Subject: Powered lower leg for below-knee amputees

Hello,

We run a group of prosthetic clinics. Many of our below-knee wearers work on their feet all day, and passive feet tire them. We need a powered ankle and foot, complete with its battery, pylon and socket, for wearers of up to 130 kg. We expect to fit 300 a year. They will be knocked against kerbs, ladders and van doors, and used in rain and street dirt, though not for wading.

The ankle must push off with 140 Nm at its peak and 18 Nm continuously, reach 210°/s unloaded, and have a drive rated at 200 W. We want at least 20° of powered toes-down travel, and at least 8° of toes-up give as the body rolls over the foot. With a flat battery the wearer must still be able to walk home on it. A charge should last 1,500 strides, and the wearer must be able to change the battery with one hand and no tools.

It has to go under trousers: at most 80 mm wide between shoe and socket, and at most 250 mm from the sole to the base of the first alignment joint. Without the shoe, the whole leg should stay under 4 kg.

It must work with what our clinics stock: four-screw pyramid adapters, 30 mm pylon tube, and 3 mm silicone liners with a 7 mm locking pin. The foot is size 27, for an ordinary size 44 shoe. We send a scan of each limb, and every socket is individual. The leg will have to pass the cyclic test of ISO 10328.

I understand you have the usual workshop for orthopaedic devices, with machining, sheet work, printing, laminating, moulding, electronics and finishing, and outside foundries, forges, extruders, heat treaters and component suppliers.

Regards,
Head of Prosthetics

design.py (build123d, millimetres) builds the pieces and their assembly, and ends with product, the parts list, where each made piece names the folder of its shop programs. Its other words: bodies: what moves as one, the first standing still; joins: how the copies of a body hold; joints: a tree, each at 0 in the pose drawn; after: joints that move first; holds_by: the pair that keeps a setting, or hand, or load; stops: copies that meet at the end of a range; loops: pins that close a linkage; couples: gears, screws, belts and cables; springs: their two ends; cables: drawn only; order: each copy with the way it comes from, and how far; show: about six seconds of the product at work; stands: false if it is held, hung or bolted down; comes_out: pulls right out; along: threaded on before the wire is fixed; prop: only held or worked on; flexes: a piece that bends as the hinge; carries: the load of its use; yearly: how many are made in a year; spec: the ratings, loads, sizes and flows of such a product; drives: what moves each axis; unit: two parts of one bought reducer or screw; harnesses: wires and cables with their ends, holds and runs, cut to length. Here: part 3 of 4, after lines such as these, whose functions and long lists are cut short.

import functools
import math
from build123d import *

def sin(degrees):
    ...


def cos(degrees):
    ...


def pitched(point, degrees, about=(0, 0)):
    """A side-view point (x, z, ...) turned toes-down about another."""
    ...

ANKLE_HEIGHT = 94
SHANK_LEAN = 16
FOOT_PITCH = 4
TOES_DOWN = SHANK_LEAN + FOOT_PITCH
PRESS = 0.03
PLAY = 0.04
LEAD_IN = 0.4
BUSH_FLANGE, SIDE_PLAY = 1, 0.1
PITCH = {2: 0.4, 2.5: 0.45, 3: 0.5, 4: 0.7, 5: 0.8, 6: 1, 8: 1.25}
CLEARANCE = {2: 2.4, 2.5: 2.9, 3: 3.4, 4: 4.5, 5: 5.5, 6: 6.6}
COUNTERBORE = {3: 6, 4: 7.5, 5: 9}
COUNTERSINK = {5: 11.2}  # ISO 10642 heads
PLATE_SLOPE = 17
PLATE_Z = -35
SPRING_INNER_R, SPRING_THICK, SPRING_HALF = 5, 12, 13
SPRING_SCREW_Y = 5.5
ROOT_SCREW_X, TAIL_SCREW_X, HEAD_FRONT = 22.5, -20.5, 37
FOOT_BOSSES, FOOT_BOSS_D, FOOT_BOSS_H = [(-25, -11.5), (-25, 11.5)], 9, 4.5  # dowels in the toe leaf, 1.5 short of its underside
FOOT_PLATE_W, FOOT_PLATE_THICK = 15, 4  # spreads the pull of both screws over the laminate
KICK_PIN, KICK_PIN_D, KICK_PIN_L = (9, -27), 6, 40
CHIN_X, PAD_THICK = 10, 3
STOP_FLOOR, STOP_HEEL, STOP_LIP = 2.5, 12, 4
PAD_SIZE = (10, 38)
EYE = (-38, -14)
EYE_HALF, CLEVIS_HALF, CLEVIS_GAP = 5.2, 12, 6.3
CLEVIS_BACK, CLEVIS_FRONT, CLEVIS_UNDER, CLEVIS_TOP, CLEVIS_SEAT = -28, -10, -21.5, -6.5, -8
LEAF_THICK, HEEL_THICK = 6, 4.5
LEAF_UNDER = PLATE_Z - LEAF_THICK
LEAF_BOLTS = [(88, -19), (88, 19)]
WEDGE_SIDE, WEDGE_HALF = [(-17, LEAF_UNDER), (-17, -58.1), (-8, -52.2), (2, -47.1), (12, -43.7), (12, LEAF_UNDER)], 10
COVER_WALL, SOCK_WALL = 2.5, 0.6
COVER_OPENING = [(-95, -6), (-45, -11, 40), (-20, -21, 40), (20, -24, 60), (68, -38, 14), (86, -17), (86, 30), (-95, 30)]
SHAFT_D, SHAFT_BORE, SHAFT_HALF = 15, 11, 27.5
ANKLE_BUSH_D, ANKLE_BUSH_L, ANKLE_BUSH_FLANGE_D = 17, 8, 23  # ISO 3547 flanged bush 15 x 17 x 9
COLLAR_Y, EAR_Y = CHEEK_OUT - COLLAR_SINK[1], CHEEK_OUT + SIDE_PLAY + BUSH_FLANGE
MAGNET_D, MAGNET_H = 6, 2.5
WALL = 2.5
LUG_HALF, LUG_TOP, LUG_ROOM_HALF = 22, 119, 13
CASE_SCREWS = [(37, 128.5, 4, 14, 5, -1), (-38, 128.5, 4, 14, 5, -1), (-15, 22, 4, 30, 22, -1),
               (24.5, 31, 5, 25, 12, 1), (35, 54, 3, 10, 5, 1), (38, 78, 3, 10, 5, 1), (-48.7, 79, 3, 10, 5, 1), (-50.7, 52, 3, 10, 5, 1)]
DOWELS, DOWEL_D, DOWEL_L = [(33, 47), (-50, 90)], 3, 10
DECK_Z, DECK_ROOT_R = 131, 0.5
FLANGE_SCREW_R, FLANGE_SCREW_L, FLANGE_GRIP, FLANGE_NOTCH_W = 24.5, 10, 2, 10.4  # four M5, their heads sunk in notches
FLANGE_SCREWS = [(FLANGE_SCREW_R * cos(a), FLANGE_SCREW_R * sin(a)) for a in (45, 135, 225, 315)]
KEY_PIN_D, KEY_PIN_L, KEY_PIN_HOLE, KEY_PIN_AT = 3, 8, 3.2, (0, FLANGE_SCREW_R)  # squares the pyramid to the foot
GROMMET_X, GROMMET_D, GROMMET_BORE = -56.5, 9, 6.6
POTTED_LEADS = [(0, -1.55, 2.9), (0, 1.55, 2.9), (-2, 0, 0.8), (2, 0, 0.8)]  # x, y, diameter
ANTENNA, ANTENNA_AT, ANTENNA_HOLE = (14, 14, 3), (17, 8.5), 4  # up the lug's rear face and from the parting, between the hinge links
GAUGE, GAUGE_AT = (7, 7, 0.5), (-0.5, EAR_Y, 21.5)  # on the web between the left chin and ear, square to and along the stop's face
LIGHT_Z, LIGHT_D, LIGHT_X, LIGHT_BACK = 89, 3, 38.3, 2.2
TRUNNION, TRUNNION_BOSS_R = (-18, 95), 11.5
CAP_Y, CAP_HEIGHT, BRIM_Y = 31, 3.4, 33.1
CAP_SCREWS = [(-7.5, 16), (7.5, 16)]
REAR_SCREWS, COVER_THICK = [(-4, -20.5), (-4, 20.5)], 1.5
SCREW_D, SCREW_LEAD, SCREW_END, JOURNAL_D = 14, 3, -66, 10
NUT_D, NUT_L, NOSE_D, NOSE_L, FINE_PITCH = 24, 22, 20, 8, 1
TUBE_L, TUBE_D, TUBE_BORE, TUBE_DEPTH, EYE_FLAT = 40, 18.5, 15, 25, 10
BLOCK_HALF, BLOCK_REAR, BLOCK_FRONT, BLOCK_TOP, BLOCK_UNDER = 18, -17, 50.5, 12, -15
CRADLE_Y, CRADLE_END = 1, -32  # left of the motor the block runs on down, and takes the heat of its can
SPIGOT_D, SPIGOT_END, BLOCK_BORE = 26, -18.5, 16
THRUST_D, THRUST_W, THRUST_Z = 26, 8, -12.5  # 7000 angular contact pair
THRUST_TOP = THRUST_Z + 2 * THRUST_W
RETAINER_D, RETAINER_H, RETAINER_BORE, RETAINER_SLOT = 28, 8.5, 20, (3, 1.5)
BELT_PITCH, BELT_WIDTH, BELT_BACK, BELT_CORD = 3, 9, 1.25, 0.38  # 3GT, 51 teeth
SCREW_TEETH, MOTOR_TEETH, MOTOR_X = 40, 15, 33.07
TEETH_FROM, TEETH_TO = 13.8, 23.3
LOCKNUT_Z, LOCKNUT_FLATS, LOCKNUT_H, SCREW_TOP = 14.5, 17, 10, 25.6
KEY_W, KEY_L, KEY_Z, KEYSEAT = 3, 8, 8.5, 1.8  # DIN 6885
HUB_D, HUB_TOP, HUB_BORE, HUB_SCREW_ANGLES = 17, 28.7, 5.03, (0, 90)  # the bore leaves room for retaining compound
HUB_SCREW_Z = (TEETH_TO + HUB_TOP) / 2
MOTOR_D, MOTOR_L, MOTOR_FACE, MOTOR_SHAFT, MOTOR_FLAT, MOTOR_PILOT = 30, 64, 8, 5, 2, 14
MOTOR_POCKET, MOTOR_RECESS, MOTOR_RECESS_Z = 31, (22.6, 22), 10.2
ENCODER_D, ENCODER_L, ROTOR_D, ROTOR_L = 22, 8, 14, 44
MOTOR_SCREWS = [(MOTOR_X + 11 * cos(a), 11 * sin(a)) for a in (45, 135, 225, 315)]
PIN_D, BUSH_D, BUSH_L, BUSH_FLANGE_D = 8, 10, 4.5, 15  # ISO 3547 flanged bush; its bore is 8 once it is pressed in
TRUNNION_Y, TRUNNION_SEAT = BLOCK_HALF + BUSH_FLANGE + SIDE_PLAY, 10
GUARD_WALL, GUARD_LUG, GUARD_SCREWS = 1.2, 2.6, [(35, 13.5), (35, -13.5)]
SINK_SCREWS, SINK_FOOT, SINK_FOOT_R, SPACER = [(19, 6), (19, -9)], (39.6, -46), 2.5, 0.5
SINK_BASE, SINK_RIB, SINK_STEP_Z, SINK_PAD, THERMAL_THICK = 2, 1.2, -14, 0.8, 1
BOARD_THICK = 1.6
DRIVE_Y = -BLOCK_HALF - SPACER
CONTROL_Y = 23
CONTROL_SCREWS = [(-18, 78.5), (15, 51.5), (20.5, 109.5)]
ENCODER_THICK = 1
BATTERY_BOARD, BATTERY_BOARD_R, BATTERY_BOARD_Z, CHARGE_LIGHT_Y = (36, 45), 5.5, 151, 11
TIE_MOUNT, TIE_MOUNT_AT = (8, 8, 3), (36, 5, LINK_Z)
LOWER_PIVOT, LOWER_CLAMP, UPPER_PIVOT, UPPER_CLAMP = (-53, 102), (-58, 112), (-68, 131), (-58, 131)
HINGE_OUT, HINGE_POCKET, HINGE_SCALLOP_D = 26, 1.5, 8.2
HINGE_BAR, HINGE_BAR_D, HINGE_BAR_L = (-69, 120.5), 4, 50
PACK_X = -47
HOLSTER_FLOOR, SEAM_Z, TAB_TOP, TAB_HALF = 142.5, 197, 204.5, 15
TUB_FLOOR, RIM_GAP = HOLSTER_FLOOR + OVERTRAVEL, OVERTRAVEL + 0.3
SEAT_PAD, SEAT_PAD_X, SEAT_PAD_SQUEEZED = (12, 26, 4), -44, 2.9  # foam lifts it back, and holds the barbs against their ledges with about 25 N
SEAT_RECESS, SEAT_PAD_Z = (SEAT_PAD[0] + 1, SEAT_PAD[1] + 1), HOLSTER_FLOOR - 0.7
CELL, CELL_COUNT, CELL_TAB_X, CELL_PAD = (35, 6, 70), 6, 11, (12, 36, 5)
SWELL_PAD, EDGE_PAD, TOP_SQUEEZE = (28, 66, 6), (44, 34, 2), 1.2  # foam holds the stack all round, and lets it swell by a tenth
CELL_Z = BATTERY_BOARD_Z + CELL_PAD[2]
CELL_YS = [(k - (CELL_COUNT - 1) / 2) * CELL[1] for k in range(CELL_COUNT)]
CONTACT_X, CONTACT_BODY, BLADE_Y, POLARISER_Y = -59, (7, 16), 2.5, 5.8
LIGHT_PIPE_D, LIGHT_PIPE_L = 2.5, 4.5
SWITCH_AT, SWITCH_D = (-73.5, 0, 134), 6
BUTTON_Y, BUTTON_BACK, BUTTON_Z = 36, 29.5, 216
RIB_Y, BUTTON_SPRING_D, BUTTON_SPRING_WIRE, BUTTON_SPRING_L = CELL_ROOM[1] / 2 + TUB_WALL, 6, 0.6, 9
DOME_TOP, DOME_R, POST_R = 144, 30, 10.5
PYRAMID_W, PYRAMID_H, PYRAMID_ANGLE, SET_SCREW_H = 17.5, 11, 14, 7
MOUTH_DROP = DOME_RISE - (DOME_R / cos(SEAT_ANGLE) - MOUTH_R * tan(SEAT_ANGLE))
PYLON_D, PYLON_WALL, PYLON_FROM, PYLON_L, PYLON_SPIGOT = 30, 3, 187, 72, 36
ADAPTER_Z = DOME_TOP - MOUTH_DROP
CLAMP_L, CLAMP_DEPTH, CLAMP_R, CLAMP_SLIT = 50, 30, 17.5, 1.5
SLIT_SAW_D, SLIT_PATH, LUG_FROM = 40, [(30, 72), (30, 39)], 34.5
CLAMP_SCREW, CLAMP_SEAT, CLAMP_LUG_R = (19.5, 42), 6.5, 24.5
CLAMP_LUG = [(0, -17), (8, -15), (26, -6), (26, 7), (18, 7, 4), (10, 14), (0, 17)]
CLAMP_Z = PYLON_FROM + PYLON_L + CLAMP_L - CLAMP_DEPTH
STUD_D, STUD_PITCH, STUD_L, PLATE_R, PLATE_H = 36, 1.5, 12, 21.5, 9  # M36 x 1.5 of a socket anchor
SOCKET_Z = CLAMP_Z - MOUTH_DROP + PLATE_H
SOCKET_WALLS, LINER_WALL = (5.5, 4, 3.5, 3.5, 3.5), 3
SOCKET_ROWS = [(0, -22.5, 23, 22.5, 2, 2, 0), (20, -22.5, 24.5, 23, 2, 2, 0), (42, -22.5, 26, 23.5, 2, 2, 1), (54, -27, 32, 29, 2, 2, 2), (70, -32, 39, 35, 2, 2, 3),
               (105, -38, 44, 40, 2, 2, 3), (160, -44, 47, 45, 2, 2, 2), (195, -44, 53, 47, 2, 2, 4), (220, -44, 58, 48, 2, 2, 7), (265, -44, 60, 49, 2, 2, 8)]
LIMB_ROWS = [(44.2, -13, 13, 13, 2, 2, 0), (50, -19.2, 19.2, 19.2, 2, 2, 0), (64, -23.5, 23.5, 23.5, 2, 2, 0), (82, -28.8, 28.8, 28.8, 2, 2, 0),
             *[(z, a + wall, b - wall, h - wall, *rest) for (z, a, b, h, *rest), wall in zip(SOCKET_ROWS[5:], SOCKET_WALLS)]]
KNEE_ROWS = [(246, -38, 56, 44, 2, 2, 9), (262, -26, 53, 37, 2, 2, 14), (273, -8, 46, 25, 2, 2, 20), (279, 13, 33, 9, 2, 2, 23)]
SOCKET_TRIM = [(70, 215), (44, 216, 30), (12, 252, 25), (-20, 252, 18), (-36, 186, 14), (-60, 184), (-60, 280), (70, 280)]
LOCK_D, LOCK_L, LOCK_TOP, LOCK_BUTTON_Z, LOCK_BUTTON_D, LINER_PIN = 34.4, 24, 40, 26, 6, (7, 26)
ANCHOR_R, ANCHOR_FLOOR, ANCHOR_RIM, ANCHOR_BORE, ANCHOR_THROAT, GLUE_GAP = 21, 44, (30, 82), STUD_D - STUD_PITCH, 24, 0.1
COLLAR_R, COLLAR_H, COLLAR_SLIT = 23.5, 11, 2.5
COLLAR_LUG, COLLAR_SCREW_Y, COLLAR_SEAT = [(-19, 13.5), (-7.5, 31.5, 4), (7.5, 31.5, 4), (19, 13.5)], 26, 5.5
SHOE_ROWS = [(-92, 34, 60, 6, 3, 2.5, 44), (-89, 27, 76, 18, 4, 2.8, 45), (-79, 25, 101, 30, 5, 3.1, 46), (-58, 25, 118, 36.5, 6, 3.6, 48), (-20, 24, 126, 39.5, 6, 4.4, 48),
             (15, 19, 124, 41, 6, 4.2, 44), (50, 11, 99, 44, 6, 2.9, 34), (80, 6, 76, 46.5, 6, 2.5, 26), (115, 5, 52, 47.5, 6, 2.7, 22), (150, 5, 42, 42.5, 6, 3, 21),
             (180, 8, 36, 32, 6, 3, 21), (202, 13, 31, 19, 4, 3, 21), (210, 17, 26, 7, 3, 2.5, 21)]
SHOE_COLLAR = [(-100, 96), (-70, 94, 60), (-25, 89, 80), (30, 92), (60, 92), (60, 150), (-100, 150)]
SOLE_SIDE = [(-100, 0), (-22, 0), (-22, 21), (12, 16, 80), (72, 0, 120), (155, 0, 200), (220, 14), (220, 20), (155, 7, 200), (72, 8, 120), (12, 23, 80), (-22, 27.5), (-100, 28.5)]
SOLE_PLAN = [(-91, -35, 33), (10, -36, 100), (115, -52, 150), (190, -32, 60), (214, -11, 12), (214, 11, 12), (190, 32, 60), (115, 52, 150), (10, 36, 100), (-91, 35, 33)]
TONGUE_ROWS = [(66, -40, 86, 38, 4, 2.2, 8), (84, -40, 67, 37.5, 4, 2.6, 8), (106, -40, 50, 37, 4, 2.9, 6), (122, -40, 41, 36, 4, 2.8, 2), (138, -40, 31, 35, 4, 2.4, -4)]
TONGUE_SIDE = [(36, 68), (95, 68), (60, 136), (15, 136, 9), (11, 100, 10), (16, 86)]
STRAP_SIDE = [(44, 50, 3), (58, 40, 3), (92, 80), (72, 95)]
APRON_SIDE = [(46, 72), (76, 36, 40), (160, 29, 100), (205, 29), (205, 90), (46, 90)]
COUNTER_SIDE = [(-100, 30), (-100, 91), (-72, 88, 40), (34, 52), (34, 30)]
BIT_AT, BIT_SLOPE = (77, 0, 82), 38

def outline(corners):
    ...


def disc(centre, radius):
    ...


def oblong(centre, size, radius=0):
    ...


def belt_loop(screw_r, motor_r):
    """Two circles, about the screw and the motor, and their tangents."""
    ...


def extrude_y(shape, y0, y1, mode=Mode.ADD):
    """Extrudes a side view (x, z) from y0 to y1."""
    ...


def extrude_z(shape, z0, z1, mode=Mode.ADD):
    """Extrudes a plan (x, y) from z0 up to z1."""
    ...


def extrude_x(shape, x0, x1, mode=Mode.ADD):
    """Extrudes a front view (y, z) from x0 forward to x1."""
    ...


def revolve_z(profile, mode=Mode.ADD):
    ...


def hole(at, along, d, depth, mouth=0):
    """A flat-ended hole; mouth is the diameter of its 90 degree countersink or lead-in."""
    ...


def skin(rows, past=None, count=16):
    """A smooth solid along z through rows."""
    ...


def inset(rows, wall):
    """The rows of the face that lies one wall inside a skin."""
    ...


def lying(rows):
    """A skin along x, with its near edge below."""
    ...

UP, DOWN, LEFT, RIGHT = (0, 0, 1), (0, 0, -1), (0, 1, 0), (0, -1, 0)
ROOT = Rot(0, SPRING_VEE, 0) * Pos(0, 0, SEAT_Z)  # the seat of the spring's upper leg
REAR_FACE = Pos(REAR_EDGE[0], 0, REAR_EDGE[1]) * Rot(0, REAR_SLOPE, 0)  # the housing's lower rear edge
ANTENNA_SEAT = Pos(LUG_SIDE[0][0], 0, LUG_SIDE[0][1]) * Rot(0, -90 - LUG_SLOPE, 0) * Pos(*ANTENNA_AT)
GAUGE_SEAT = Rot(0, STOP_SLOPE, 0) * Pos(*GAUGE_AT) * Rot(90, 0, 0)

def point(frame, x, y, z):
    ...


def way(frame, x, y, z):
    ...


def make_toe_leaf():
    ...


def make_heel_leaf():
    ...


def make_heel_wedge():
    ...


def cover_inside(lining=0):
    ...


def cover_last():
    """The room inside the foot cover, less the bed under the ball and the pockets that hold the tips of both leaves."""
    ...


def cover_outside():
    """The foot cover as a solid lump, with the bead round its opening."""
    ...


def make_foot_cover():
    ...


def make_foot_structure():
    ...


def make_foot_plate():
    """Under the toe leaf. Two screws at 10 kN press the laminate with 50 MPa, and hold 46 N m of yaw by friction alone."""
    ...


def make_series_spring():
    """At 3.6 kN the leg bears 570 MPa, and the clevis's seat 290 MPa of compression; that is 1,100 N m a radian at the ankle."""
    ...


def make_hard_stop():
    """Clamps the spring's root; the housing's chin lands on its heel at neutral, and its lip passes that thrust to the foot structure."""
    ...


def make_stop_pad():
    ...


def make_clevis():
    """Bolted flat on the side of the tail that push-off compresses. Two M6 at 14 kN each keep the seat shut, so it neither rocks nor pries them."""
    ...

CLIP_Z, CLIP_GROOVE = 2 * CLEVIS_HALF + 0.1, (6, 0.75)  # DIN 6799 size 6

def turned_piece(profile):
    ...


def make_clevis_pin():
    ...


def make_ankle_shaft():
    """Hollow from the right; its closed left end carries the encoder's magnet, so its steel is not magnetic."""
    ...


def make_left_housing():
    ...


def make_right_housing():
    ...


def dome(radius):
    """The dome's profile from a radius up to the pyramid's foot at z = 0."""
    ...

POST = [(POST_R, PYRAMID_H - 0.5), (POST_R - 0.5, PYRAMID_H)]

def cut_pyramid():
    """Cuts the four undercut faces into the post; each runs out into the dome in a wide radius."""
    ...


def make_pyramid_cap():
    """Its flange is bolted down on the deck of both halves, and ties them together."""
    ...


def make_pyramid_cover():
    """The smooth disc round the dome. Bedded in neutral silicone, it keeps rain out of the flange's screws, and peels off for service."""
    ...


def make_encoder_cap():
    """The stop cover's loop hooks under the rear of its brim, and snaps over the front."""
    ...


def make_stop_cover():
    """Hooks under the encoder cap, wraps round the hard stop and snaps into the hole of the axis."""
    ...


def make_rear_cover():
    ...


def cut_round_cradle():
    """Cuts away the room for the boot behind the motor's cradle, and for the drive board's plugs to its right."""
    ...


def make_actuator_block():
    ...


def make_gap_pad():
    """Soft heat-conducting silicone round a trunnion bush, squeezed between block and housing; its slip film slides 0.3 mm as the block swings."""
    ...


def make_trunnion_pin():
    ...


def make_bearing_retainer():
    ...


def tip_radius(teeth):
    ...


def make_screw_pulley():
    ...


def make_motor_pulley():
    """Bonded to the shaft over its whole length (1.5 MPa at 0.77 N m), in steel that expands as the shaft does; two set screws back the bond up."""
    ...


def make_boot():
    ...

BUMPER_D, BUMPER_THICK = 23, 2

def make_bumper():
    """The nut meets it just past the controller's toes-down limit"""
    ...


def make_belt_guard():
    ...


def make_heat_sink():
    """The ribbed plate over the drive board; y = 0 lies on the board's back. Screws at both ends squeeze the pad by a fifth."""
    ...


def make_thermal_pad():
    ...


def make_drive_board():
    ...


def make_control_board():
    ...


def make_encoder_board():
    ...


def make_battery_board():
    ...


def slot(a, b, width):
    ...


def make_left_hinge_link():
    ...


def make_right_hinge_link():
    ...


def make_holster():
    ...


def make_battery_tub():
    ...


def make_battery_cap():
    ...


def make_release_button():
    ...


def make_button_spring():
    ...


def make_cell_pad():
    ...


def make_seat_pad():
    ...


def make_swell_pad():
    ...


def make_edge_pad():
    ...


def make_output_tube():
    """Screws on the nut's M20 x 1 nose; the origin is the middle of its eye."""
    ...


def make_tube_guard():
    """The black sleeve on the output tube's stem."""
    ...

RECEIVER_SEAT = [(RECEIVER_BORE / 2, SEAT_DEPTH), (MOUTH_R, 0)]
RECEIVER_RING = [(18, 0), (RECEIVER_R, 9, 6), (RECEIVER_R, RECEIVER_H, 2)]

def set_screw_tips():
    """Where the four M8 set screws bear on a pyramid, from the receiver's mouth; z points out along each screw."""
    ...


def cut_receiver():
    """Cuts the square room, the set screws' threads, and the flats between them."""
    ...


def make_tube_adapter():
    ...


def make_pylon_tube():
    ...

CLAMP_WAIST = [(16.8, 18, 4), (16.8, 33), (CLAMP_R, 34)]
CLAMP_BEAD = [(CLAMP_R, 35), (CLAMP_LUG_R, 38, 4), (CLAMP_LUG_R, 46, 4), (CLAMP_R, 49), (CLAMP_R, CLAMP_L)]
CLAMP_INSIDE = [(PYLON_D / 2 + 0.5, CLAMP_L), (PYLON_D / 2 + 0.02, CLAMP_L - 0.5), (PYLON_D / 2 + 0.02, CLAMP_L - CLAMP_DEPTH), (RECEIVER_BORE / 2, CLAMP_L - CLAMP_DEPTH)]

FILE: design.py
def make_tube_clamp():
    x, z = CLAMP_SCREW
    with BuildPart() as clamp:
        revolve_z([*RECEIVER_SEAT, *RECEIVER_RING, *CLAMP_WAIST, *CLAMP_BEAD, *CLAMP_INSIDE])
        # Of the turned bead only the lug for the clamp screw is left
        extrude_z(disc((0, 0), 30) - disc((0, 0), CLAMP_R) - outline(CLAMP_LUG), LUG_FROM, CLAMP_L, Mode.SUBTRACT)
        cut_receiver()
        hole((x, 0, z), LEFT, CLEARANCE[5], CLAMP_SEAT)
        hole((x, CLAMP_SEAT, z), LEFT, COUNTERBORE[5], 15)
        hole((x, 0, z), RIGHT, 5, 15)
        extrude_y(slot(*SLIT_PATH, SLIT_SAW_D), -CLAMP_SLIT / 2, CLAMP_SLIT / 2, Mode.SUBTRACT)
    return clamp.part


STUD_END = -PLATE_H - STUD_L
STUD = [(STUD_D / 2 - 1.2, STUD_END), (STUD_D / 2, STUD_END + 1.2), (STUD_D / 2, -PLATE_H - 3), (STUD_D / 2 - 1.2, -PLATE_H - 3), (STUD_D / 2 - 1.2, -PLATE_H)]
SOCKET_ADAPTER_TOP = [(PLATE_R, -PLATE_H), *dome(PLATE_R), *POST]
STUD_BORE = (25, 11)


def make_socket_adapter():
    with BuildPart() as adapter:
        revolve_z([(0, STUD_END), *STUD, *SOCKET_ADAPTER_TOP, (0, PYRAMID_H)])
        hole((0, 0, STUD_END), UP, *STUD_BORE)
        cut_pyramid()
    return adapter.part


def anchor_outside(grow=0):
    return [(ANCHOR_R + grow, 0), (ANCHOR_R + grow, ANCHOR_FLOOR, 30), (ANCHOR_RIM[0] + grow, ANCHOR_RIM[1])]


ANCHOR_CUP = [(ANCHOR_RIM[0] - 1, ANCHOR_RIM[1]), (ANCHOR_R - 3, ANCHOR_FLOOR, 5), (ANCHOR_THROAT / 2, ANCHOR_FLOOR)]


def make_socket_anchor():
    """Carries the leg's moment through the socket's slim neck, and hands it on where the socket is 75 mm across."""
    with BuildPart() as anchor:
        revolve_z([*anchor_outside(), *ANCHOR_CUP, (ANCHOR_THROAT / 2, 0)])
        hole((0, 0, 0), UP, ANCHOR_BORE, LOCK_TOP)
        hole((0, 0, 0), UP, STUD_D, STUD_L + 3)
        hole((0, 0, LOCK_BUTTON_Z), LEFT, LOCK_BUTTON_D + 0.5, 30)
        extrude_z(oblong((0, ANCHOR_R), (COLLAR_SLIT, 12)), 0, LOCK_BUTTON_Z, Mode.SUBTRACT)
    return anchor.part


def make_socket_collar():
    """Pinches the anchor's slit thread on the pyramid adapter, once that is squared to the socket."""
    z = COLLAR_H / 2
    with BuildPart() as collar:
        extrude_z(disc((0, 0), COLLAR_R), 0, COLLAR_H)
        extrude_z(COLLAR_LUG, 0, COLLAR_H)
        hole((0, 0, COLLAR_H), DOWN, 2 * ANCHOR_R + PLAY, COLLAR_H, 2 * (ANCHOR_R + LEAD_IN))
        hole((0, COLLAR_SCREW_Y, z), (1, 0, 0), CLEARANCE[5], COLLAR_SEAT)
        hole((COLLAR_SEAT, COLLAR_SCREW_Y, z), (1, 0, 0), COUNTERBORE[5], 15)
        hole((0, COLLAR_SCREW_Y, z), (-1, 0, 0), 5, 15)
        extrude_z(oblong((0, COLLAR_SCREW_Y), (COLLAR_SLIT, 16)), 0, COLLAR_H, Mode.SUBTRACT)
    return collar.part


def make_socket():
    with BuildPart() as socket:
        add(skin(SOCKET_ROWS, count=34))
        extrude_y(SOCKET_TRIM, -70, 70, Mode.SUBTRACT)
        extrude_z(disc((0, 0), 30), -1, COLLAR_H + 1, Mode.SUBTRACT)
        revolve_z([(0, 0), *anchor_outside(GLUE_GAP), (ANCHOR_RIM[0] + GLUE_GAP, 110), (0, 110)], Mode.SUBTRACT)
        add(skin(LIMB_ROWS, count=34), mode=Mode.SUBTRACT)
        hole((0, 0, LOCK_BUTTON_Z), LEFT, LOCK_BUTTON_D + 1, 30)
    return socket.part


# ---------------------------------------------------------------- Bought units

def ring(bore, outside, height):
    with BuildPart() as piece:
        extrude_z(disc((0, 0), outside / 2), 0, height)
        hole((0, 0, 0), UP, bore, height)
    return piece.part


def make_liner():
    """The wearer's gel liner over the bent knee, open toward the thigh, with its locking pin."""
    rows = inset(LIMB_ROWS[:-1], 0.4) + KNEE_ROWS
    room = inset(rows, LINER_WALL)[1:-1] + [(276, 14, 32, 8, 2, 2, 23)]
    with BuildPart() as liner:
        add(skin(rows, count=34))
        extrude_y([(-70, 190), (-32, 196, 14), (-4, 295), (-70, 295)], -70, 70, Mode.SUBTRACT)
        add(skin(room, count=34), mode=Mode.SUBTRACT)
        extrude_z(disc((0, 0), 11), LOCK_TOP, rows[0][0] + 1)
        extrude_z(disc((0, 0), LINER_PIN[0] / 2), LOCK_TOP - LINER_PIN[1], LOCK_TOP)
        extrude_z(disc((0, 0), 5) - disc((0, 0), 2.5), LOCK_BUTTON_Z - 1.6, LOCK_BUTTON_Z + 1.6, Mode.SUBTRACT)
    return liner.part


def make_sock():
    # Drawn lying against the foot cover, and left out where the leaves pinch it
    with BuildPart() as sock:
        add(cover_last())
        extrude_y(COVER_OPENING, -60, 60, Mode.SUBTRACT)
        add(cover_inside(SOCK_WALL), mode=Mode.SUBTRACT)
        add([Rot(0, PLATE_SLOPE, 0) * leaf for leaf in (make_toe_leaf(), make_heel_leaf())], mode=Mode.SUBTRACT)
    return sock.part


def make_shuttle_lock():
    with BuildPart() as lock:
        extrude_z(disc((0, 0), LOCK_D / 2), LOCK_TOP - LOCK_L, LOCK_TOP)
        hole((0, 0, 0), UP, LINER_PIN[0] + 0.1, LOCK_TOP)
        hole((0, 0, LOCK_BUTTON_Z), LEFT, LOCK_BUTTON_D, LOCK_D)
    return lock.part


def make_lock_plunger():
    """The release cartridge, whose tip stands in the groove of the liner's pin."""
    return turned_piece([(0, 2.5), (1.5, 2.5), (1.5, 5), (LOCK_BUTTON_D / 2, 5), (LOCK_BUTTON_D / 2, 26), (4.5, 26), (4.5, 29, 1), (0, 29)])


def make_shoe():
    """A leather loafer: upper, apron, heel counter, strap with its bit, tongue, sole and heel."""
    with BuildPart() as apron:
        add(lying(inset(SHOE_ROWS, -1)))
        extrude_y(APRON_SIDE, -60, 60, Mode.INTERSECT)
    with BuildPart() as counter:
        add(lying(inset(SHOE_ROWS, -1)))
        extrude_y(COUNTER_SIDE, -60, 60, Mode.INTERSECT)
    with BuildPart() as strap:
        add(lying(inset(SHOE_ROWS, -2.6)))
        extrude_y(STRAP_SIDE, -60, 60, Mode.INTERSECT)
    with BuildPart() as tongue:
        add(skin(TONGUE_ROWS))
        extrude_y(TONGUE_SIDE, -60, 60, Mode.INTERSECT)
    with BuildPart() as shoe:
        add(lying(SHOE_ROWS))
        extrude_y(SHOE_COLLAR, -60, 60, Mode.SUBTRACT)
        add(apron.part)
        add(counter.part)
        add(strap.part)
        add(tongue.part)
        add(FOOT * cover_outside(), mode=Mode.SUBTRACT)
        add(skin(inset(TONGUE_ROWS, 2)), mode=Mode.SUBTRACT)
        add(sole())
        add(Pos(*BIT_AT) * Rot(0, BIT_SLOPE, 0) * shoe_bit())
    return shoe.part


def sole():
    with BuildPart() as piece:
        extrude_y(SOLE_SIDE, -60, 60)
        extrude_z(SOLE_PLAN, 0, 40, Mode.INTERSECT)
    return piece.part


def shoe_bit():
    with BuildPart() as bit:
        extrude_y(disc((0, 0), 2), -9, 9)
        for s in (-1, 1):
            with Locations(Pos(0, s * 14, -1.2) * Rot(-s * 14, 0, 0)):
                Torus(5.5, 1.5)
    return bit.part


def make_motor():
    """Stator, case and encoder; the flange is at z = 0."""
    with BuildPart() as motor:
        revolve_z([(0, -MOTOR_L - ENCODER_L), (ENCODER_D / 2, -MOTOR_L - ENCODER_L, 1), (ENCODER_D / 2, -MOTOR_L), (MOTOR_D / 2, -MOTOR_L, 1), (MOTOR_D / 2, 0),
                   (MOTOR_PILOT / 2 - 0.02, 0), (MOTOR_PILOT / 2 - 0.02, 1.5), (0, 1.5)])
        hole((0, 0, 1.5), DOWN, MOTOR_SHAFT + PLAY, MOTOR_L)
        hole((0, 0, -9.5), DOWN, ROTOR_D + 0.6, ROTOR_L + 1)
        for x, y in MOTOR_SCREWS:
            hole((x - MOTOR_X, y, 0), DOWN, 3, 5)
    return motor.part


def make_motor_rotor():
    top = HUB_TOP - MOTOR_FACE
    with BuildPart() as rotor:
        extrude_z(disc((0, 0), MOTOR_SHAFT / 2), 1.55 - MOTOR_L, top)
        extrude_z(disc((0, 0), ROTOR_D / 2), -10 - ROTOR_L, -10)
        extrude_z(oblong((MOTOR_FLAT + 1, 0), (2, 6)), top - 8, top, Mode.SUBTRACT)
    return rotor.part


def make_ball_screw():
    """Supplied with its end machined: shoulder, journal, keyseat and M10 x 1."""
    with BuildPart() as screw:
        revolve_z([(0, SCREW_END), (SCREW_D / 2 - 1, SCREW_END), (SCREW_D / 2, SCREW_END + 1), (SCREW_D / 2, SPIGOT_END), (6.5, SPIGOT_END + 1), (6.5, THRUST_Z),
                   (JOURNAL_D / 2, THRUST_Z), (JOURNAL_D / 2, SCREW_TOP - 0.6), (JOURNAL_D / 2 - 0.6, SCREW_TOP), (0, SCREW_TOP)])
        extrude_x(oblong((0, KEY_Z), (KEY_W, KEY_L), KEY_W / 2 - 0.01), JOURNAL_D / 2 - KEYSEAT, JOURNAL_D, Mode.SUBTRACT)
    return screw.part


def make_ball_nut():
    bore = SCREW_D / 2 + 0.05
    return turned_piece([(bore, -NOSE_L), (NOSE_D / 2, -NOSE_L), (NOSE_D / 2, 0), (NUT_D / 2, 0), (NUT_D / 2, NUT_L - 0.5), (NUT_D / 2 - 0.5, NUT_L), (bore, NUT_L)])


def flanged_bush(bore, outside, length, flange_d):
    seat = (outside + PRESS) / 2
    return turned_piece([(bore / 2, -BUSH_FLANGE), (flange_d / 2, -BUSH_FLANGE), (flange_d / 2, 0), (seat, 0), (seat, length - 0.5), (seat - 0.25, length),
                         (bore / 2 + 0.2, length), (bore / 2, length - 0.2)])


def make_bush():
    return flanged_bush(PIN_D, BUSH_D, BUSH_L, BUSH_FLANGE_D)


def make_ankle_bush():
    """Landing on the forefoot at twice the wearer's weight puts 3.6 kN, or 36 MPa, on a lining that bears 250."""
    return flanged_bush(SHAFT_D, ANKLE_BUSH_D, ANKLE_BUSH_L, ANKLE_BUSH_FLANGE_D)


def make_gap_filler():
    """Injected between the motor's can and the block once the belt is tight"""
    with BuildPart() as filler:
        extrude_z(disc((MOTOR_X, 0), MOTOR_POCKET / 2) - disc((MOTOR_X, 0), MOTOR_D / 2), CRADLE_END, MOTOR_FACE)
        cut_round_cradle()
    return filler.part


def make_key():
    with BuildPart() as key:
        extrude_x(oblong((0, 0), (KEY_W, KEY_L), KEY_W / 2 - 0.01), 0, KEY_W)
    return key.part


def make_belt():
    # Drawn by its back, without teeth
    screw_r, motor_r = tip_radius(SCREW_TEETH), tip_radius(MOTOR_TEETH)
    with BuildPart() as belt:
        extrude_z(belt_loop(screw_r + BELT_BACK, motor_r + BELT_BACK), 0, BELT_WIDTH)
        extrude_z(belt_loop(screw_r, motor_r), 0, BELT_WIDTH, Mode.SUBTRACT)
    return belt.part


def make_cell():
    with BuildPart() as cell:
        extrude_z(oblong((0, 0), CELL, 1.5), 0, CELL[2])
        for x in (-CELL_TAB_X, CELL_TAB_X):
            extrude_x([(-1.5, -CELL_PAD[2]), (1.5, -CELL_PAD[2]), (1.5, 0), (1.2, 0), (1.2, 0.3 - CELL_PAD[2]), (-1.5, 0.3 - CELL_PAD[2])], x - 3, x + 3)
    return cell.part


def make_battery_socket():
    """Its mouths are funnels, which gather 0.6 mm."""
    with BuildPart() as socket:
        extrude_z(oblong((0, 0), CONTACT_BODY), 0.2, BATTERY_BOARD_Z - BOARD_THICK - TUB_FLOOR)
        for y in (-BLADE_Y, BLADE_Y):
            extrude_x([(y - 1, 0.2), (y + 1, 0.2), (y + 0.4, 1.4), (y + 0.4, 6), (y - 0.4, 6), (y - 0.4, 1.4)], -2.6, 2.6, Mode.SUBTRACT)
        hole((0, POLARISER_Y, 0.2), UP, 2.3, 6.5, 3.5)
    return socket.part


PLUG_DEPTH = 4


def make_holster_plug():
    with BuildPart() as plug:
        extrude_z(oblong((0, 0), CONTACT_BODY), -PLUG_DEPTH, 0)
        extrude_z(oblong((0, 0), (CONTACT_BODY[0] + 3, CONTACT_BODY[1] + 3)), -1.2, 0)
        for y in (-BLADE_Y, BLADE_Y):
            extrude_x([(y - 0.4, 0), (y + 0.4, 0), (y + 0.4, 5), (y + 0.1, 5.6), (y - 0.1, 5.6), (y - 0.4, 5)], -2, 2)
        add(Pos(0, POLARISER_Y, 0) * turned_piece([(0, 0), (1, 0), (1, 5), (0.3, 5.9), (0, 5.9)]))  # the polarising post enters first
    return plug.part


SWITCH_DEPTH = 8


def make_power_switch():
    return turned_piece([(0, -SWITCH_DEPTH), (SWITCH_D / 2, -SWITCH_DEPTH), (SWITCH_D / 2, 0), (3.8, 0), (3.8, 1), (2.4, 1), (2.4, 2.5, 0.8), (0, 2.5)])


def make_front_light():
    return turned_piece([(0, -LIGHT_BACK), (2, -LIGHT_BACK), (2, 0), (LIGHT_D / 2, 0), (LIGHT_D / 2, 3.6, 1.2), (0, 3.6)])


def make_light_pipe():
    return turned_piece([(0, 0), (LIGHT_PIPE_D / 2, 0), (LIGHT_PIPE_D / 2, LIGHT_PIPE_L, 0.4), (0, LIGHT_PIPE_L)])


def make_tie_mount():
    with BuildPart() as mount:
        extrude_z(oblong((0, 0), TIE_MOUNT, 1), 0, TIE_MOUNT[2])
        extrude_x(oblong((0, TIE_MOUNT[2] / 2), (3, 1.3)), -5, 5, Mode.SUBTRACT)
    return mount.part


def make_grommet():
    bore, groove, rim = GROMMET_BORE / 2, GROMMET_D / 2, GROMMET_D / 2 + 1.3
    return turned_piece([(bore, -WALL - 1.5, 0.6), (rim, -WALL - 1.5, 0.6), (rim, -WALL), (groove, -WALL), (groove, 0), (rim, 0), (rim, 1.5, 0.6), (bore, 1.5, 0.6)])


def make_lead_potting():
    """Fills the grommet round and between the four leads."""
    with BuildPart() as potting:
        extrude_z(disc((0, 0), GROMMET_BORE / 2), -WALL, 1.5)
        for x, y, d in POTTED_LEADS:
            hole((x, y, -WALL), UP, d, 2 * WALL)
    return potting.part


def make_antenna():
    with BuildPart() as antenna:
        extrude_z(oblong((0, 0), ANTENNA, 2), 0, ANTENNA[2])
        fillet(antenna.edges().group_by(Axis.Z)[-1], 0.8)
    return antenna.part


def make_strain_gauge():
    """Reads the web's shear: 1 mV/V at 140 N m on the hard stop, and under 3 % of that from push-off or the wearer's weight."""
    with BuildPart() as gauge:
        extrude_z(oblong((0, 0), GAUGE), 0, GAUGE[2])
    return gauge.part


# ---------------------------------------------------------------- Standard parts

def hexagon(across_flats):
    return [(across_flats / 2 / cos(30) * cos(a), across_flats / 2 / cos(30) * sin(a)) for a in range(0, 360, 60)]


def screw_with(head, d, length, key):
    top, tip = head[-1][1], min(0.12 * d, 0.6)
    with BuildPart() as screw:
        revolve_z([(0, -length), (d / 2 - tip, -length), (d / 2, tip - length), *head, (0, top)])
        extrude_z(hexagon(key), top - 0.45 * d, top, Mode.SUBTRACT)
    return screw.part


@functools.cache
def cap_screw(d, length):
    head, key = {2: (3.8, 1.5), 2.5: (4.5, 2), 3: (5.5, 2.5), 4: (7, 3), 5: (8.5, 4), 6: (10, 5)}[d]
    return screw_with([(d / 2, 0), (head / 2, 0), (head / 2, 0.9 * d), (head / 2 - 0.08 * d, d)], d, length, key)


@functools.cache
def button_screw(d, length):
    head, height, key = {2.5: (4.7, 1.4, 1.5), 3: (5.7, 1.65, 2), 4: (7.6, 2.2, 2.5), 5: (9.5, 2.75, 3)}[d]
    return screw_with([(d / 2, 0), (head / 2, 0), (head / 2, 0.15 * height), (0.38 * head, 0.7 * height, 0.6 * d), (0.21 * head, height)], d, length, key)


@functools.cache
def countersunk_screw(d, length):
    return screw_with([(d / 2, (d - COUNTERSINK[d]) / 2), (COUNTERSINK[d] / 2, 0)], d, length, {5: 3}[d])


@functools.cache
def hexagon_screw(d, length):
    across_flats, height = {6: (10, 4)}[d]
    with BuildPart() as screw:
        extrude_z(hexagon(across_flats), 0, height)
        revolve_z([(0, 0), (across_flats / 2 + height, 0), (across_flats / 2 - 0.1, height), (0, height)], Mode.INTERSECT)
        revolve_z([(0, -length), (0.4 * d, -length), (d / 2, 0.1 * d - length), (d / 2, 0), (0, 0)])
    return screw.part


@functools.cache
def set_screw(d, length):
    return screw_with([(d / 2, 0)], d, length, d / 2)


@functools.cache
def lock_nut(d, across_flats, flats_height, height):
    with BuildPart() as piece:
        extrude_z(hexagon(across_flats), 0, flats_height)
        extrude_z(disc((0, 0), 0.45 * across_flats), flats_height, height)
        hole((0, 0, 0), UP, d, height)
    return piece.part


@functools.cache
def dowel(d, length):
    return turned_piece([(0, 0), (0.4 * d, 0), (d / 2, 0.1 * d), (d / 2, length - 0.1 * d), (0.4 * d, length), (0, length)])


def make_e_clip():
    with BuildPart() as clip:
        add(ring(CLIP_GROOVE[0], 12, 0.7))
        extrude_z(oblong((5, 0), (10, 5.2)), 0, 0.7, Mode.SUBTRACT)
    return clip.part


def make_magnet():
    with BuildPart() as magnet:
        extrude_z(disc((0, 0), MAGNET_D / 2), 0, MAGNET_H)
    return magnet.part


# ---------------------------------------------------------------- Where the links stand

ANKLE = Pos(0, 0, ANKLE_HEIGHT)
FOOT = ANKLE * Rot(0, FOOT_PITCH, 0)
PLATE = FOOT * Rot(0, PLATE_SLOPE, 0)
STOP = PLATE * ROOT * Pos(0, 0, SPRING_THICK)
SHANK = ANKLE * Rot(0, -SHANK_LEAN, 0)


def strut(toes_down):
    """Length from trunnion to eye, and its slant in the shank, at an ankle angle."""
    x, z = pitched(EYE, PLATE_SLOPE + toes_down)
    return math.hypot(TRUNNION[0] - x, TRUNNION[1] - z), math.degrees(math.atan2(TRUNNION[0] - x, TRUNNION[1] - z))


STRUT_L, STRUT_SLANT = strut(TOES_DOWN)
ACTUATOR = SHANK * Pos(TRUNNION[0], 0, TRUNNION[1]) * Rot(0, STRUT_SLANT, 0)
ROD = ACTUATOR * Pos(0, 0, -STRUT_L)
LOWER_RECEIVER = SHANK * Pos(0, 0, ADAPTER_Z)
UPPER_RECEIVER = SHANK * Pos(0, 0, CLAMP_Z) * Rot(180, 0, 0)
SOCKET = SHANK * Pos(0, 0, SOCKET_Z)
SINK_Y = DRIVE_Y - BOARD_THICK
TO_LEFT, TO_RIGHT, TO_FRONT, OVER = Rot(-90, 0, 0), Rot(90, 0, 0), Rot(0, 90, 0), Rot(180, 0, 0)
OUTWARD = {1: TO_LEFT, -1: TO_RIGHT}
SIDES = (1, -1)
HINGE_HOLES = (LOWER_PIVOT, LOWER_CLAMP, UPPER_PIVOT, UPPER_CLAMP)


def case_screws(d, length):
    return [SHANK * Pos(x, side * seat, z) * OUTWARD[side] for x, z, thread, long, seat, side in CASE_SCREWS if (thread, long) == (d, length)]


if __name__ == "__main__":
    bush, trunnion_pin, button, button_spring = make_bush(), make_trunnion_pin(), make_release_button(), make_button_spring()
    cell, cell_pad, insert = make_cell(), make_cell_pad(), turned_piece(oblong((2.25, -3), (0.5, 6)))
    swell_pad, edge_pad = make_swell_pad(), make_edge_pad()
    ankle_bush, gap_pad = make_ankle_bush(), make_gap_pad()
    thrust_inner, thrust_outer = ring(JOURNAL_D, 15, THRUST_W), ring(15.3, THRUST_D, THRUST_W)
    leaf_washer, board_spacer = ring(5.3, 10, 1), ring(3.2, 7, SPACER)
    hub_screws = zip(HUB_SCREW_ANGLES, (MOTOR_FLAT, MOTOR_SHAFT / 2))
    assembly = Compound(children=[
        Location() * make_shoe(),  # Shoe-1
        FOOT * make_foot_cover(),  # Foot cover-1
        FOOT * make_sock(),  # Sock-1
        PLATE * make_toe_leaf(),  # Toe leaf-1
        PLATE * make_heel_leaf(),  # Heel leaf-1
        PLATE * Pos(0, WEDGE_HALF, 0) * TO_RIGHT * make_heel_wedge(),  # Heel wedge-1
        *[PLATE * Pos(x, y, LEAF_UNDER - HEEL_THICK) * OVER * countersunk_screw(5, 18) for x, y in LEAF_BOLTS],  # Leaf bolt
        *[PLATE * Pos(x, y, PLATE_Z) * leaf_washer for x, y in LEAF_BOLTS],  # Leaf washer
        *[PLATE * Pos(x, y, PLATE_Z + 1) * lock_nut(5, 8, 4.7, 6.2) for x, y in LEAF_BOLTS],  # Leaf nut
        PLATE * make_foot_structure(),  # Foot structure-1
        PLATE * Pos(0, 0, LEAF_UNDER - FOOT_PLATE_THICK) * make_foot_plate(),  # Foot plate-1
        *[PLATE * Pos(x, y, LEAF_UNDER - FOOT_PLATE_THICK) * OVER * hexagon_screw(6, 16) for x, y in FOOT_BOSSES],  # Foot screw
        PLATE * make_series_spring(),  # Series spring-1
        STOP * make_hard_stop(),  # Hard stop-1
        STOP * Pos(CHIN_X, 0, STOP_HEEL - PAD_SIZE[0] / 2) * TO_FRONT * make_stop_pad(),  # Stop pad-1
        *[STOP * Pos(ROOT_SCREW_X, s * SPRING_SCREW_Y, STOP_FLOOR) * cap_screw(6, 30) for s in SIDES],  # Root screw
        PLATE * Pos(KICK_PIN[0], -KICK_PIN_L / 2, KICK_PIN[1]) * TO_LEFT * dowel(KICK_PIN_D, KICK_PIN_L),  # Fulcrum pin-1
        PLATE * make_clevis(),  # Clevis-1
        *[PLATE * Pos(TAIL_SCREW_X, s * SPRING_SCREW_Y, CLEVIS_SEAT) * cap_screw(6, 16) for s in SIDES],  # Clevis screw
        PLATE * Pos(EYE[0], -CLEVIS_HALF, EYE[1]) * TO_LEFT * make_clevis_pin(),  # Clevis pin-1
        PLATE * Pos(EYE[0], CLIP_Z - CLEVIS_HALF, EYE[1]) * TO_LEFT * make_e_clip(),  # Clevis clip-1
        PLATE * TO_LEFT * make_ankle_shaft(),  # Ankle shaft-1
        PLATE * Pos(0, SHAFT_HALF - MAGNET_H, 0) * TO_LEFT * make_magnet(),  # Encoder magnet-1
        *[SHANK * Pos(0, s * EAR_Y, 0) * OUTWARD[s] * ankle_bush for s in SIDES],  # Ankle bush
        SHANK * make_left_housing(),  # Left housing-1
        SHANK * make_right_housing(),  # Right housing-1
        *[SHANK * Pos(x, -DOWEL_L / 2, z) * TO_LEFT * dowel(DOWEL_D, DOWEL_L) for x, z in DOWELS],  # Housing dowel
        *[place * cap_screw(4, 14) for place in case_screws(4, 14)],  # Top screw
        *[place * cap_screw(4, 30) for place in case_screws(4, 30)],  # Heel screw
        *[place * cap_screw(5, 25) for place in case_screws(5, 25)],  # Chin screw
        *[place * cap_screw(3, 10) for place in case_screws(3, 10)],  # Seam screw
        SHANK * Pos(0, 0, DOME_TOP) * make_pyramid_cap(),  # Pyramid cap-1
        SHANK * Pos(*KEY_PIN_AT, DECK_Z - KEY_PIN_L / 2) * dowel(KEY_PIN_D, KEY_PIN_L),  # Pyramid dowel-1
        *[SHANK * Pos(x, y, DECK_Z + FLANGE_GRIP) * button_screw(5, FLANGE_SCREW_L) for x, y in FLANGE_SCREWS],  # Pyramid screw

        SHANK * Pos(0, 0, DOME_TOP) * make_pyramid_cover(),  # Pyramid cover-1
        *[SHANK * Pos(TRUNNION[0], s * TRUNNION_Y, TRUNNION[1]) * OUTWARD[-s] * trunnion_pin for s in SIDES],  # Trunnion pin
        SHANK * Pos(0, CONTROL_Y + BOARD_THICK, 0) * TO_RIGHT * make_control_board(),  # Control board-1
        *[SHANK * Pos(x, CONTROL_Y, z) * TO_RIGHT * cap_screw(2, 4) for x, z in CONTROL_SCREWS],  # Board screw
        SHANK * Pos(0, CAP_Y + ENCODER_THICK, 0) * TO_RIGHT * make_encoder_board(),  # Encoder board-1
        SHANK * make_encoder_cap(),  # Encoder cap-1
        *[SHANK * Pos(x, CAP_Y + CAP_HEIGHT - 1, z) * TO_LEFT * cap_screw(2, 6) for x, z in CAP_SCREWS],  # Encoder screw
        SHANK * make_stop_cover(),  # Stop cover-1
        SHANK * REAR_FACE * make_rear_cover(),  # Rear cover-1
        *[SHANK * REAR_FACE * Pos(x, y, -COVER_THICK) * OVER * button_screw(2.5, 6) for x, y in REAR_SCREWS],  # Cover screw
        SHANK * Pos(LIGHT_X, 0, LIGHT_Z) * TO_FRONT * make_front_light(),  # Front light-1
        SHANK * Pos(*TIE_MOUNT_AT) * Rot(0, -90, 0) * make_tie_mount(),  # Tie mount-1
        SHANK * Pos(GROMMET_X, 0, LUG_TOP) * make_grommet(),  # Grommet-1
        SHANK * Pos(GROMMET_X, 0, LUG_TOP) * make_lead_potting(),  # Lead potting-1
        SHANK * ANTENNA_SEAT * make_antenna(),  # Antenna-1
        SHANK * GAUGE_SEAT * make_strain_gauge(),  # Strain gauge-1
        ACTUATOR * make_actuator_block(),  # Actuator block-1
        *[ACTUATOR * Pos(0, s * BLOCK_HALF, 0) * OUTWARD[s] * gap_pad for s in SIDES],  # Gap pad
        *[ACTUATOR * Pos(0, s * BLOCK_HALF, 0) * OUTWARD[-s] * bush for s in SIDES],  # Bush
        *[ROD * Pos(0, s * EYE_HALF, 0) * OUTWARD[-s] * bush for s in SIDES],  # Bush
        *[ACTUATOR * Pos(0, 0, THRUST_Z + k * THRUST_W) * thrust_inner for k in range(2)],  # Screw bearing inner ring
        *[ACTUATOR * Pos(0, 0, THRUST_Z + k * THRUST_W) * thrust_outer for k in range(2)],  # Screw bearing outer ring
        ACTUATOR * Pos(0, 0, THRUST_TOP) * make_bearing_retainer(),  # Bearing retainer-1
        ACTUATOR * make_ball_screw(),  # Ball screw-1
        ACTUATOR * Pos(JOURNAL_D / 2 - KEYSEAT, 0, KEY_Z) * make_key(),  # Pulley key-1
        ACTUATOR * make_screw_pulley(),  # Screw pulley-1
        ACTUATOR * Pos(0, 0, LOCKNUT_Z) * lock_nut(JOURNAL_D, LOCKNUT_FLATS, LOCKNUT_H - 2.5, LOCKNUT_H),  # Locknut-1
        ROD * Pos(0, 0, TUBE_L) * make_ball_nut(),  # Ball nut-1
        ROD * make_output_tube(),  # Output tube-1
        ROD * Pos(0, 0, EYE_FLAT) * make_tube_guard(),  # Tube guard-1
        ACTUATOR * Pos(0, 0, SPIGOT_END - BUMPER_THICK) * make_bumper(),  # Bumper-1
        ACTUATOR * make_boot(),  # Boot-1
        ACTUATOR * Pos(MOTOR_X, 0, MOTOR_FACE) * make_motor(),  # Motor-1
        ACTUATOR * Pos(MOTOR_X, 0, MOTOR_FACE) * make_motor_rotor(),  # Motor rotor-1
        *[ACTUATOR * Pos(x, y, MOTOR_RECESS_Z) * button_screw(3, 6) for x, y in MOTOR_SCREWS],  # Motor screw
        ACTUATOR * Pos(MOTOR_X, 0, 0) * make_motor_pulley(),  # Motor pulley-1
        *[ACTUATOR * Pos(MOTOR_X, 0, HUB_SCREW_Z) * Rot(0, 0, angle) * Pos(tip + 6, 0, 0) * TO_FRONT * set_screw(3, 6) for angle, tip in hub_screws],  # Pulley set screw
        ACTUATOR * make_gap_filler(),  # Gap filler-1
        ACTUATOR * Pos(0, 0, (TEETH_FROM + TEETH_TO - BELT_WIDTH) / 2) * make_belt(),  # Belt-1
        ACTUATOR * make_belt_guard(),  # Belt guard-1
        *[ACTUATOR * Pos(x, y, BLOCK_TOP + GUARD_LUG) * button_screw(2.5, 6) for x, y in GUARD_SCREWS],  # Cover screw
        *[ACTUATOR * Pos(x, -BLOCK_HALF, z) * TO_RIGHT * board_spacer for x, z in SINK_SCREWS],  # Board spacer
        ACTUATOR * Pos(0, SINK_Y, 0) * Rot(0, 0, 180) * TO_RIGHT * make_drive_board(),  # Drive board-1
        ACTUATOR * Pos(0, SINK_Y, 0) * TO_RIGHT * make_thermal_pad(),  # Thermal pad-1
        ACTUATOR * Pos(0, SINK_Y, 0) * make_heat_sink(),  # Heat sink-1
        *[ACTUATOR * Pos(x, SINK_Y - SINK_BASE, z) * TO_RIGHT * button_screw(3, 10) for x, z in SINK_SCREWS],  # Sink screw
        ACTUATOR * Pos(SINK_FOOT[0], DRIVE_Y, SINK_FOOT[1]) * TO_LEFT * button_screw(2.5, 5),  # Sink foot screw-1
        SHANK * make_left_hinge_link(),  # Left hinge link-1
        SHANK * make_right_hinge_link(),  # Right hinge link-1
        SHANK * Pos(HINGE_BAR[0], -HINGE_BAR_L / 2, HINGE_BAR[1]) * TO_LEFT * dowel(HINGE_BAR_D, HINGE_BAR_L),  # Hinge bar-1
        *[SHANK * Pos(x, s * (HINGE_OUT - HINGE_POCKET), z) * OUTWARD[s] * button_screw(4, 8) for x, z in HINGE_HOLES for s in SIDES],  # Hinge screw
        SHANK * make_holster(),  # Holster-1
        *[SHANK * Pos(x, s * LUG_HALF, z) * OUTWARD[s] * insert for x, z in HINGE_HOLES[2:] for s in SIDES],  # Holster insert
        SHANK * Pos(CONTACT_X, 0, HOLSTER_FLOOR) * make_holster_plug(),  # Holster plug-1
        SHANK * Pos(*SWITCH_AT) * Rot(0, -90, 0) * make_power_switch(),  # Power switch-1
        SHANK * Pos(SEAT_PAD_X, 0, SEAT_PAD_Z) * make_seat_pad(),  # Seat pad-1
        SHANK * make_battery_tub(),  # Battery tub-1
        SHANK * make_battery_cap(),  # Battery cap-1
        SHANK * Pos(PACK_X, 0, BATTERY_BOARD_Z) * OVER * make_battery_board(),  # Battery board-1
        SHANK * Pos(CONTACT_X, 0, TUB_FLOOR) * make_battery_socket(),  # Battery socket-1
        *[SHANK * Pos(PACK_X, y, CELL_Z) * Rot(0, 0, 180 * k) * cell for k, y in enumerate(CELL_YS)],  # Cell
        *[SHANK * Pos(PACK_X, 0, z) * cell_pad for z in (BATTERY_BOARD_Z, CELL_Z + CELL[2])],  # Cell pad
        *[SHANK * Pos(PACK_X, s * CELL_COUNT * CELL[1] / 2, CELL_Z + CELL[2] / 2) * OUTWARD[s] * swell_pad for s in SIDES],  # Swell pad
        *[SHANK * Pos(PACK_X + s * CELL[0] / 2, 0, CELL_Z + 2 + EDGE_PAD[0] / 2) * Rot(0, s * 90, 0) * edge_pad for s in SIDES],  # Edge pad
        SHANK * Pos(CONTACT_X, CHARGE_LIGHT_Y, TUB_FLOOR + 0.2) * make_light_pipe(),  # Light pipe-1
        *[SHANK * Pos(PACK_X, 0, 0) * Rot(0, 0, 90 - 90 * s) * button for s in SIDES],  # Release button
        *[SHANK * Pos(PACK_X, s * RIB_Y, BUTTON_Z) * OUTWARD[s] * button_spring for s in SIDES],  # Button spring
        LOWER_RECEIVER * make_tube_adapter(),  # Tube adapter-1
        SHANK * Pos(0, 0, PYLON_FROM) * make_pylon_tube(),  # Pylon tube-1
        UPPER_RECEIVER * make_tube_clamp(),  # Tube clamp-1
        UPPER_RECEIVER * Pos(CLAMP_SCREW[0], CLAMP_SEAT, CLAMP_SCREW[1]) * TO_LEFT * cap_screw(5, 16),  # Clamp screw-1
        *[receiver * tip * Pos(0, 0, 12) * set_screw(8, 12) for receiver in (LOWER_RECEIVER, UPPER_RECEIVER) for tip in set_screw_tips()],  # Alignment screw
        UPPER_RECEIVER * Pos(0, 0, MOUTH_DROP) * make_socket_adapter(),  # Socket adapter-1
        SOCKET * make_socket_anchor(),  # Socket anchor-1
        SOCKET * make_socket_collar(),  # Socket collar-1
        SOCKET * Pos(COLLAR_SEAT, COLLAR_SCREW_Y, COLLAR_H / 2) * TO_FRONT * cap_screw(5, 16),  # Collar screw-1
        SOCKET * make_shuttle_lock(),  # Shuttle lock-1
        SOCKET * Pos(0, 0, LOCK_BUTTON_Z) * TO_LEFT * make_lock_plunger(),  # Lock plunger-1
        SOCKET * make_socket(),  # Socket-1
        SOCKET * make_liner(),  # Liner-1
    ])


def copies(name, *numbers):
    return [f"{name}-{n}" for n in numbers]


def made(folder, material, finish, **more):
    return {"folder": folder, "material": material, "finish": finish, **more}


def thread(male, d, pitch, start, end):
    return {"male": male, "d": d, "pitch": pitch, "from": start, "to": end}


def put(names, direction=None, travel=40, **more):
    step = {"put": [names] if isinstance(names, str) else names, **more}
    return {**step, "from": direction, "travel": travel} if direction else step


def lead(copy, frame, at, out, row=UP):
    return {"on": copy, "by": "lead", "at": point(frame, *at), "out": way(frame, *out), "row": way(frame, *row)}


def motor_side(d, angle, depth):
    return MOTOR_X + d / 2 * cos(angle), d / 2 * sin(angle), MOTOR_FACE - depth


def signal_wires(nets, start, end):
    colours = "red black orange yellow green blue violet grey white brown pink tan".split()
    return [[net, f"{start}.{pin}", f"{end}.{pin}", f"AWG30 silicone {colour}", 0.1] for pin, (net, colour) in enumerate(zip(nets.split(), colours), 1) if net != "-"]


SHANK_UP, SHANK_DOWN, SHANK_BACK = way(SHANK, *UP), way(SHANK, *DOWN), way(SHANK, -1, 0, 0)
SCREW_UP, SCREW_DOWN = way(ACTUATOR, *UP), way(ACTUATOR, *DOWN)
PLATE_UP, PLATE_DOWN = way(PLATE, *UP), way(PLATE, *DOWN)
MOTOR = "brushless DC motor 30 x 64, 200 W, 48 V winding, with Hall sensors, winding thermistor and encoder"
BALL_SCREW = "ball screw 14 x 3 with machined end and M20 x 1 nut"
CARBON_FOOT = "low-profile carbon-fibre foot module, size 27, for a wearer of 130 kg"
THRUST_BEARING = "sealed angular contact ball bearing 7000-2RS, 10 x 26 x 8, 30 degrees, dynamic 5.35 kN"
LOCK = "cylindrical shuttle lock for pin liners, 34.4 x 24"
RECEIVER_THREADS = [thread(False, 8, PITCH[8], point(tip, 0, 0, 13), point(tip, 0, 0, 1)) for tip in set_screw_tips()]
BRIGHT, BLACK = "#c4bcab metal", "#1c1c1c plastic"

# Push-off: 28 A give 0.77 N m at the motor, 110 N in the belt, 2 N m at the screw, 3.6 kN in the tube and, on a 39 mm lever, 140 N m at the ankle.
# That is 130 kg standing on the ball of the foot; without power the hard stop takes it, with 4.2 kN.
# Every screw in metal, the bearing retainer and the output tube are set with threadlocker.
# Rain: the leads are potted in their grommet, flange sealant lies on the whole parting, the pyramid cover is sealed at its bore and rim,
#   the antenna is bonded all round over its cable's hole, and the plugs are greased. The underside is open round the output tube, and drains; the ankle is not for wading.
# Motor: 210 degrees a second at the ankle without load, 108 at 140 N m. A push-off that swells to 28 A and dies away in 0.15 s is 7 A rms, or 26 W in the hot winding.
#   That heat goes through gap filler, cradle and block (1.5 K/W), gap pads (0.9) and housing (1.3) into the air: the winding settles at about 120 of its 155 deg C,
#   and a charge gives about 1,800 such strides. 28 A held for the whole 0.15 s is 10 A rms, which it bears for minutes only;
#   thermistors in winding and bridge tell the controller when to push less.
# Supply: six cells give 22.2 V, up to 27 A for 0.15 s in a stride of 1.2 s (9.5 A rms), through the battery board's 12 A time-lag fuse and cut-off transistors.
#   22.2 V: holster plug -> harness Holster -> drive board (bridge) -> harness Phases (8.1 A rms a lead) -> motor.
#   22.2 V, 0.1 A (drive board's 0.5 A fuse): harness Holster -> switch -> drive board -> harness Link -> control board.
#   5 V, 0.2 A (control board's converter): harness Link -> drive board -> harness Sensors -> Hall sensors and motor encoder.
#   3.3 V, 0.1 A (control board's regulator): processor, inertial unit, radio, thermistors; harness Encoder -> ankle sensor; harness Light -> front light;
#   harness Gauge -> strain gauge. Harness Antenna leads from the radio to its antenna outside the metal.
#   With the switch off, or the battery flat or out, the gate driver sleeps and three transistors short the windings. That damps the ankle
#   with 90 N m s a radian, so that it walks as a passive foot. There is no holding brake.
product = {
    "name": "Powered ankle-foot prosthesis with pylon and socket",
    "yearly": 300,
    "pieces": {
        "Foot cover": made("foot_cover", "rubber EPDM", "#55555a rubber"),
        "Heel wedge": made("heel_wedge", "foam", "black rubber"),
        "Foot structure": made("foot_structure", "aluminium 7075-T6", "aluminium"),
        "Foot plate": made("foot_plate", "aluminium 7075-T6", "aluminium"),
        "Series spring": made("series_spring", "alloy steel 42CrMo4", "#1c1c1c paint"),
        "Hard stop": made("hard_stop", "aluminium 7075-T6", "aluminium"),
        "Stop pad": made("stop_pad", "TPU", BLACK),  # 95 Shore A
        "Clevis": made("clevis", "stainless steel 420", BRIGHT),
        "Clevis pin": made("clevis_pin", "stainless steel 420", "stainless steel"),
        "Ankle shaft": made("ankle_shaft", "stainless steel 303", "stainless steel"),
        "Left housing": made("left_housing", "aluminium A356", "#262422 paint"),
        "Right housing": made("right_housing", "aluminium A356", "#262422 paint"),
        "Pyramid cap": made("pyramid_cap", "stainless steel 420", BRIGHT),
        "Pyramid cover": made("pyramid_cover", "aluminium 6061-T6", BRIGHT),
        "Trunnion pin": made("trunnion_pin", "stainless steel 420", "stainless steel"),
        "Encoder cap": made("encoder_cap", "PA12", BLACK),
        "Stop cover": made("stop_cover", "PA12", BLACK, flexible=True),
        "Rear cover": made("rear_cover", "ABS", BLACK),
        "Actuator block": made("actuator_block", "aluminium 7075-T6", "aluminium",
                               threads=[thread(False, RETAINER_D, FINE_PITCH, (0, 0, BLOCK_TOP), (0, 0, THRUST_TOP + 1.6))]),
        "Bearing retainer": made("bearing_retainer", "aluminium 7075-T6", "aluminium",
                                 threads=[thread(True, RETAINER_D, FINE_PITCH, (0, 0, RETAINER_H), (0, 0, 3.7))]),
        "Screw pulley": made("screw_pulley", "aluminium 7075-T6", "aluminium"),
        "Motor pulley": made("motor_pulley", "stainless steel 420", "stainless steel"),
        "Output tube": made("output_tube", "titanium grade 2", BRIGHT),
        "Tube guard": made("tube_guard", "PA12", BLACK),
        "Bumper": made("bumper", "rubber NBR", "black rubber"),
        "Boot": made("boot", "rubber NBR", "black rubber"),
        "Belt guard": made("belt_guard", "PA12", BLACK),
        "Heat sink": made("heat_sink", "aluminium 6061-T6", "aluminium"),
        "Thermal pad": made("thermal_pad", "silicone", "grey rubber"),
        "Gap pad": made("gap_pad", "silicone", "grey rubber"),  # 3 W/m K
        "Drive board": made("drive_board", "FR4", "green plastic"),
        "Control board": made("control_board", "FR4", "green plastic"),
        "Encoder board": made("encoder_board", "FR4", "green plastic"),
        "Battery board": made("battery_board", "FR4", "green plastic"),
        "Left hinge link": made("left_hinge_link", "aluminium 6061-T6", "#1c1c1c metal"),
        "Right hinge link": made("right_hinge_link", "aluminium 6061-T6", "#1c1c1c metal"),
        "Holster": made("holster", "PA12", BLACK),
        "Battery tub": made("battery_tub", "PA12", BLACK),
        "Battery cap": made("battery_cap", "PA12", "black plastic"),
        "Release button": made("release_button", "PA12", "#55565a plastic"),
        "Button spring": made("button_spring", "stainless steel 304", "stainless steel"),
        "Cell pad": made("cell_pad", "foam", "grey rubber"),
        "Seat pad": made("seat_pad", "foam", "black rubber"),
        "Swell pad": made("swell_pad", "foam", "grey rubber"),
        "Edge pad": made("edge_pad", "foam", "grey rubber"),
        "Pylon tube": made("pylon_tube", "aluminium 7075-T6", "#1428b4 metal"),
        "Socket anchor": made("socket_anchor", "aluminium 7075-T6", "#1c1c1c metal"),
        "Socket collar": made("socket_collar", "aluminium 7075-T6", "#2e2620 metal"),
        "Socket": made("socket", "PA12", "#2e2620 plastic"),
        "Tube adapter": {"bought": "four-screw pyramid receiver, titanium, for bonding into 30 x 3 tube, wearer to 150 kg", "finish": BRIGHT, "material": "titanium", "grams": 101,
                         "threads": RECEIVER_THREADS},
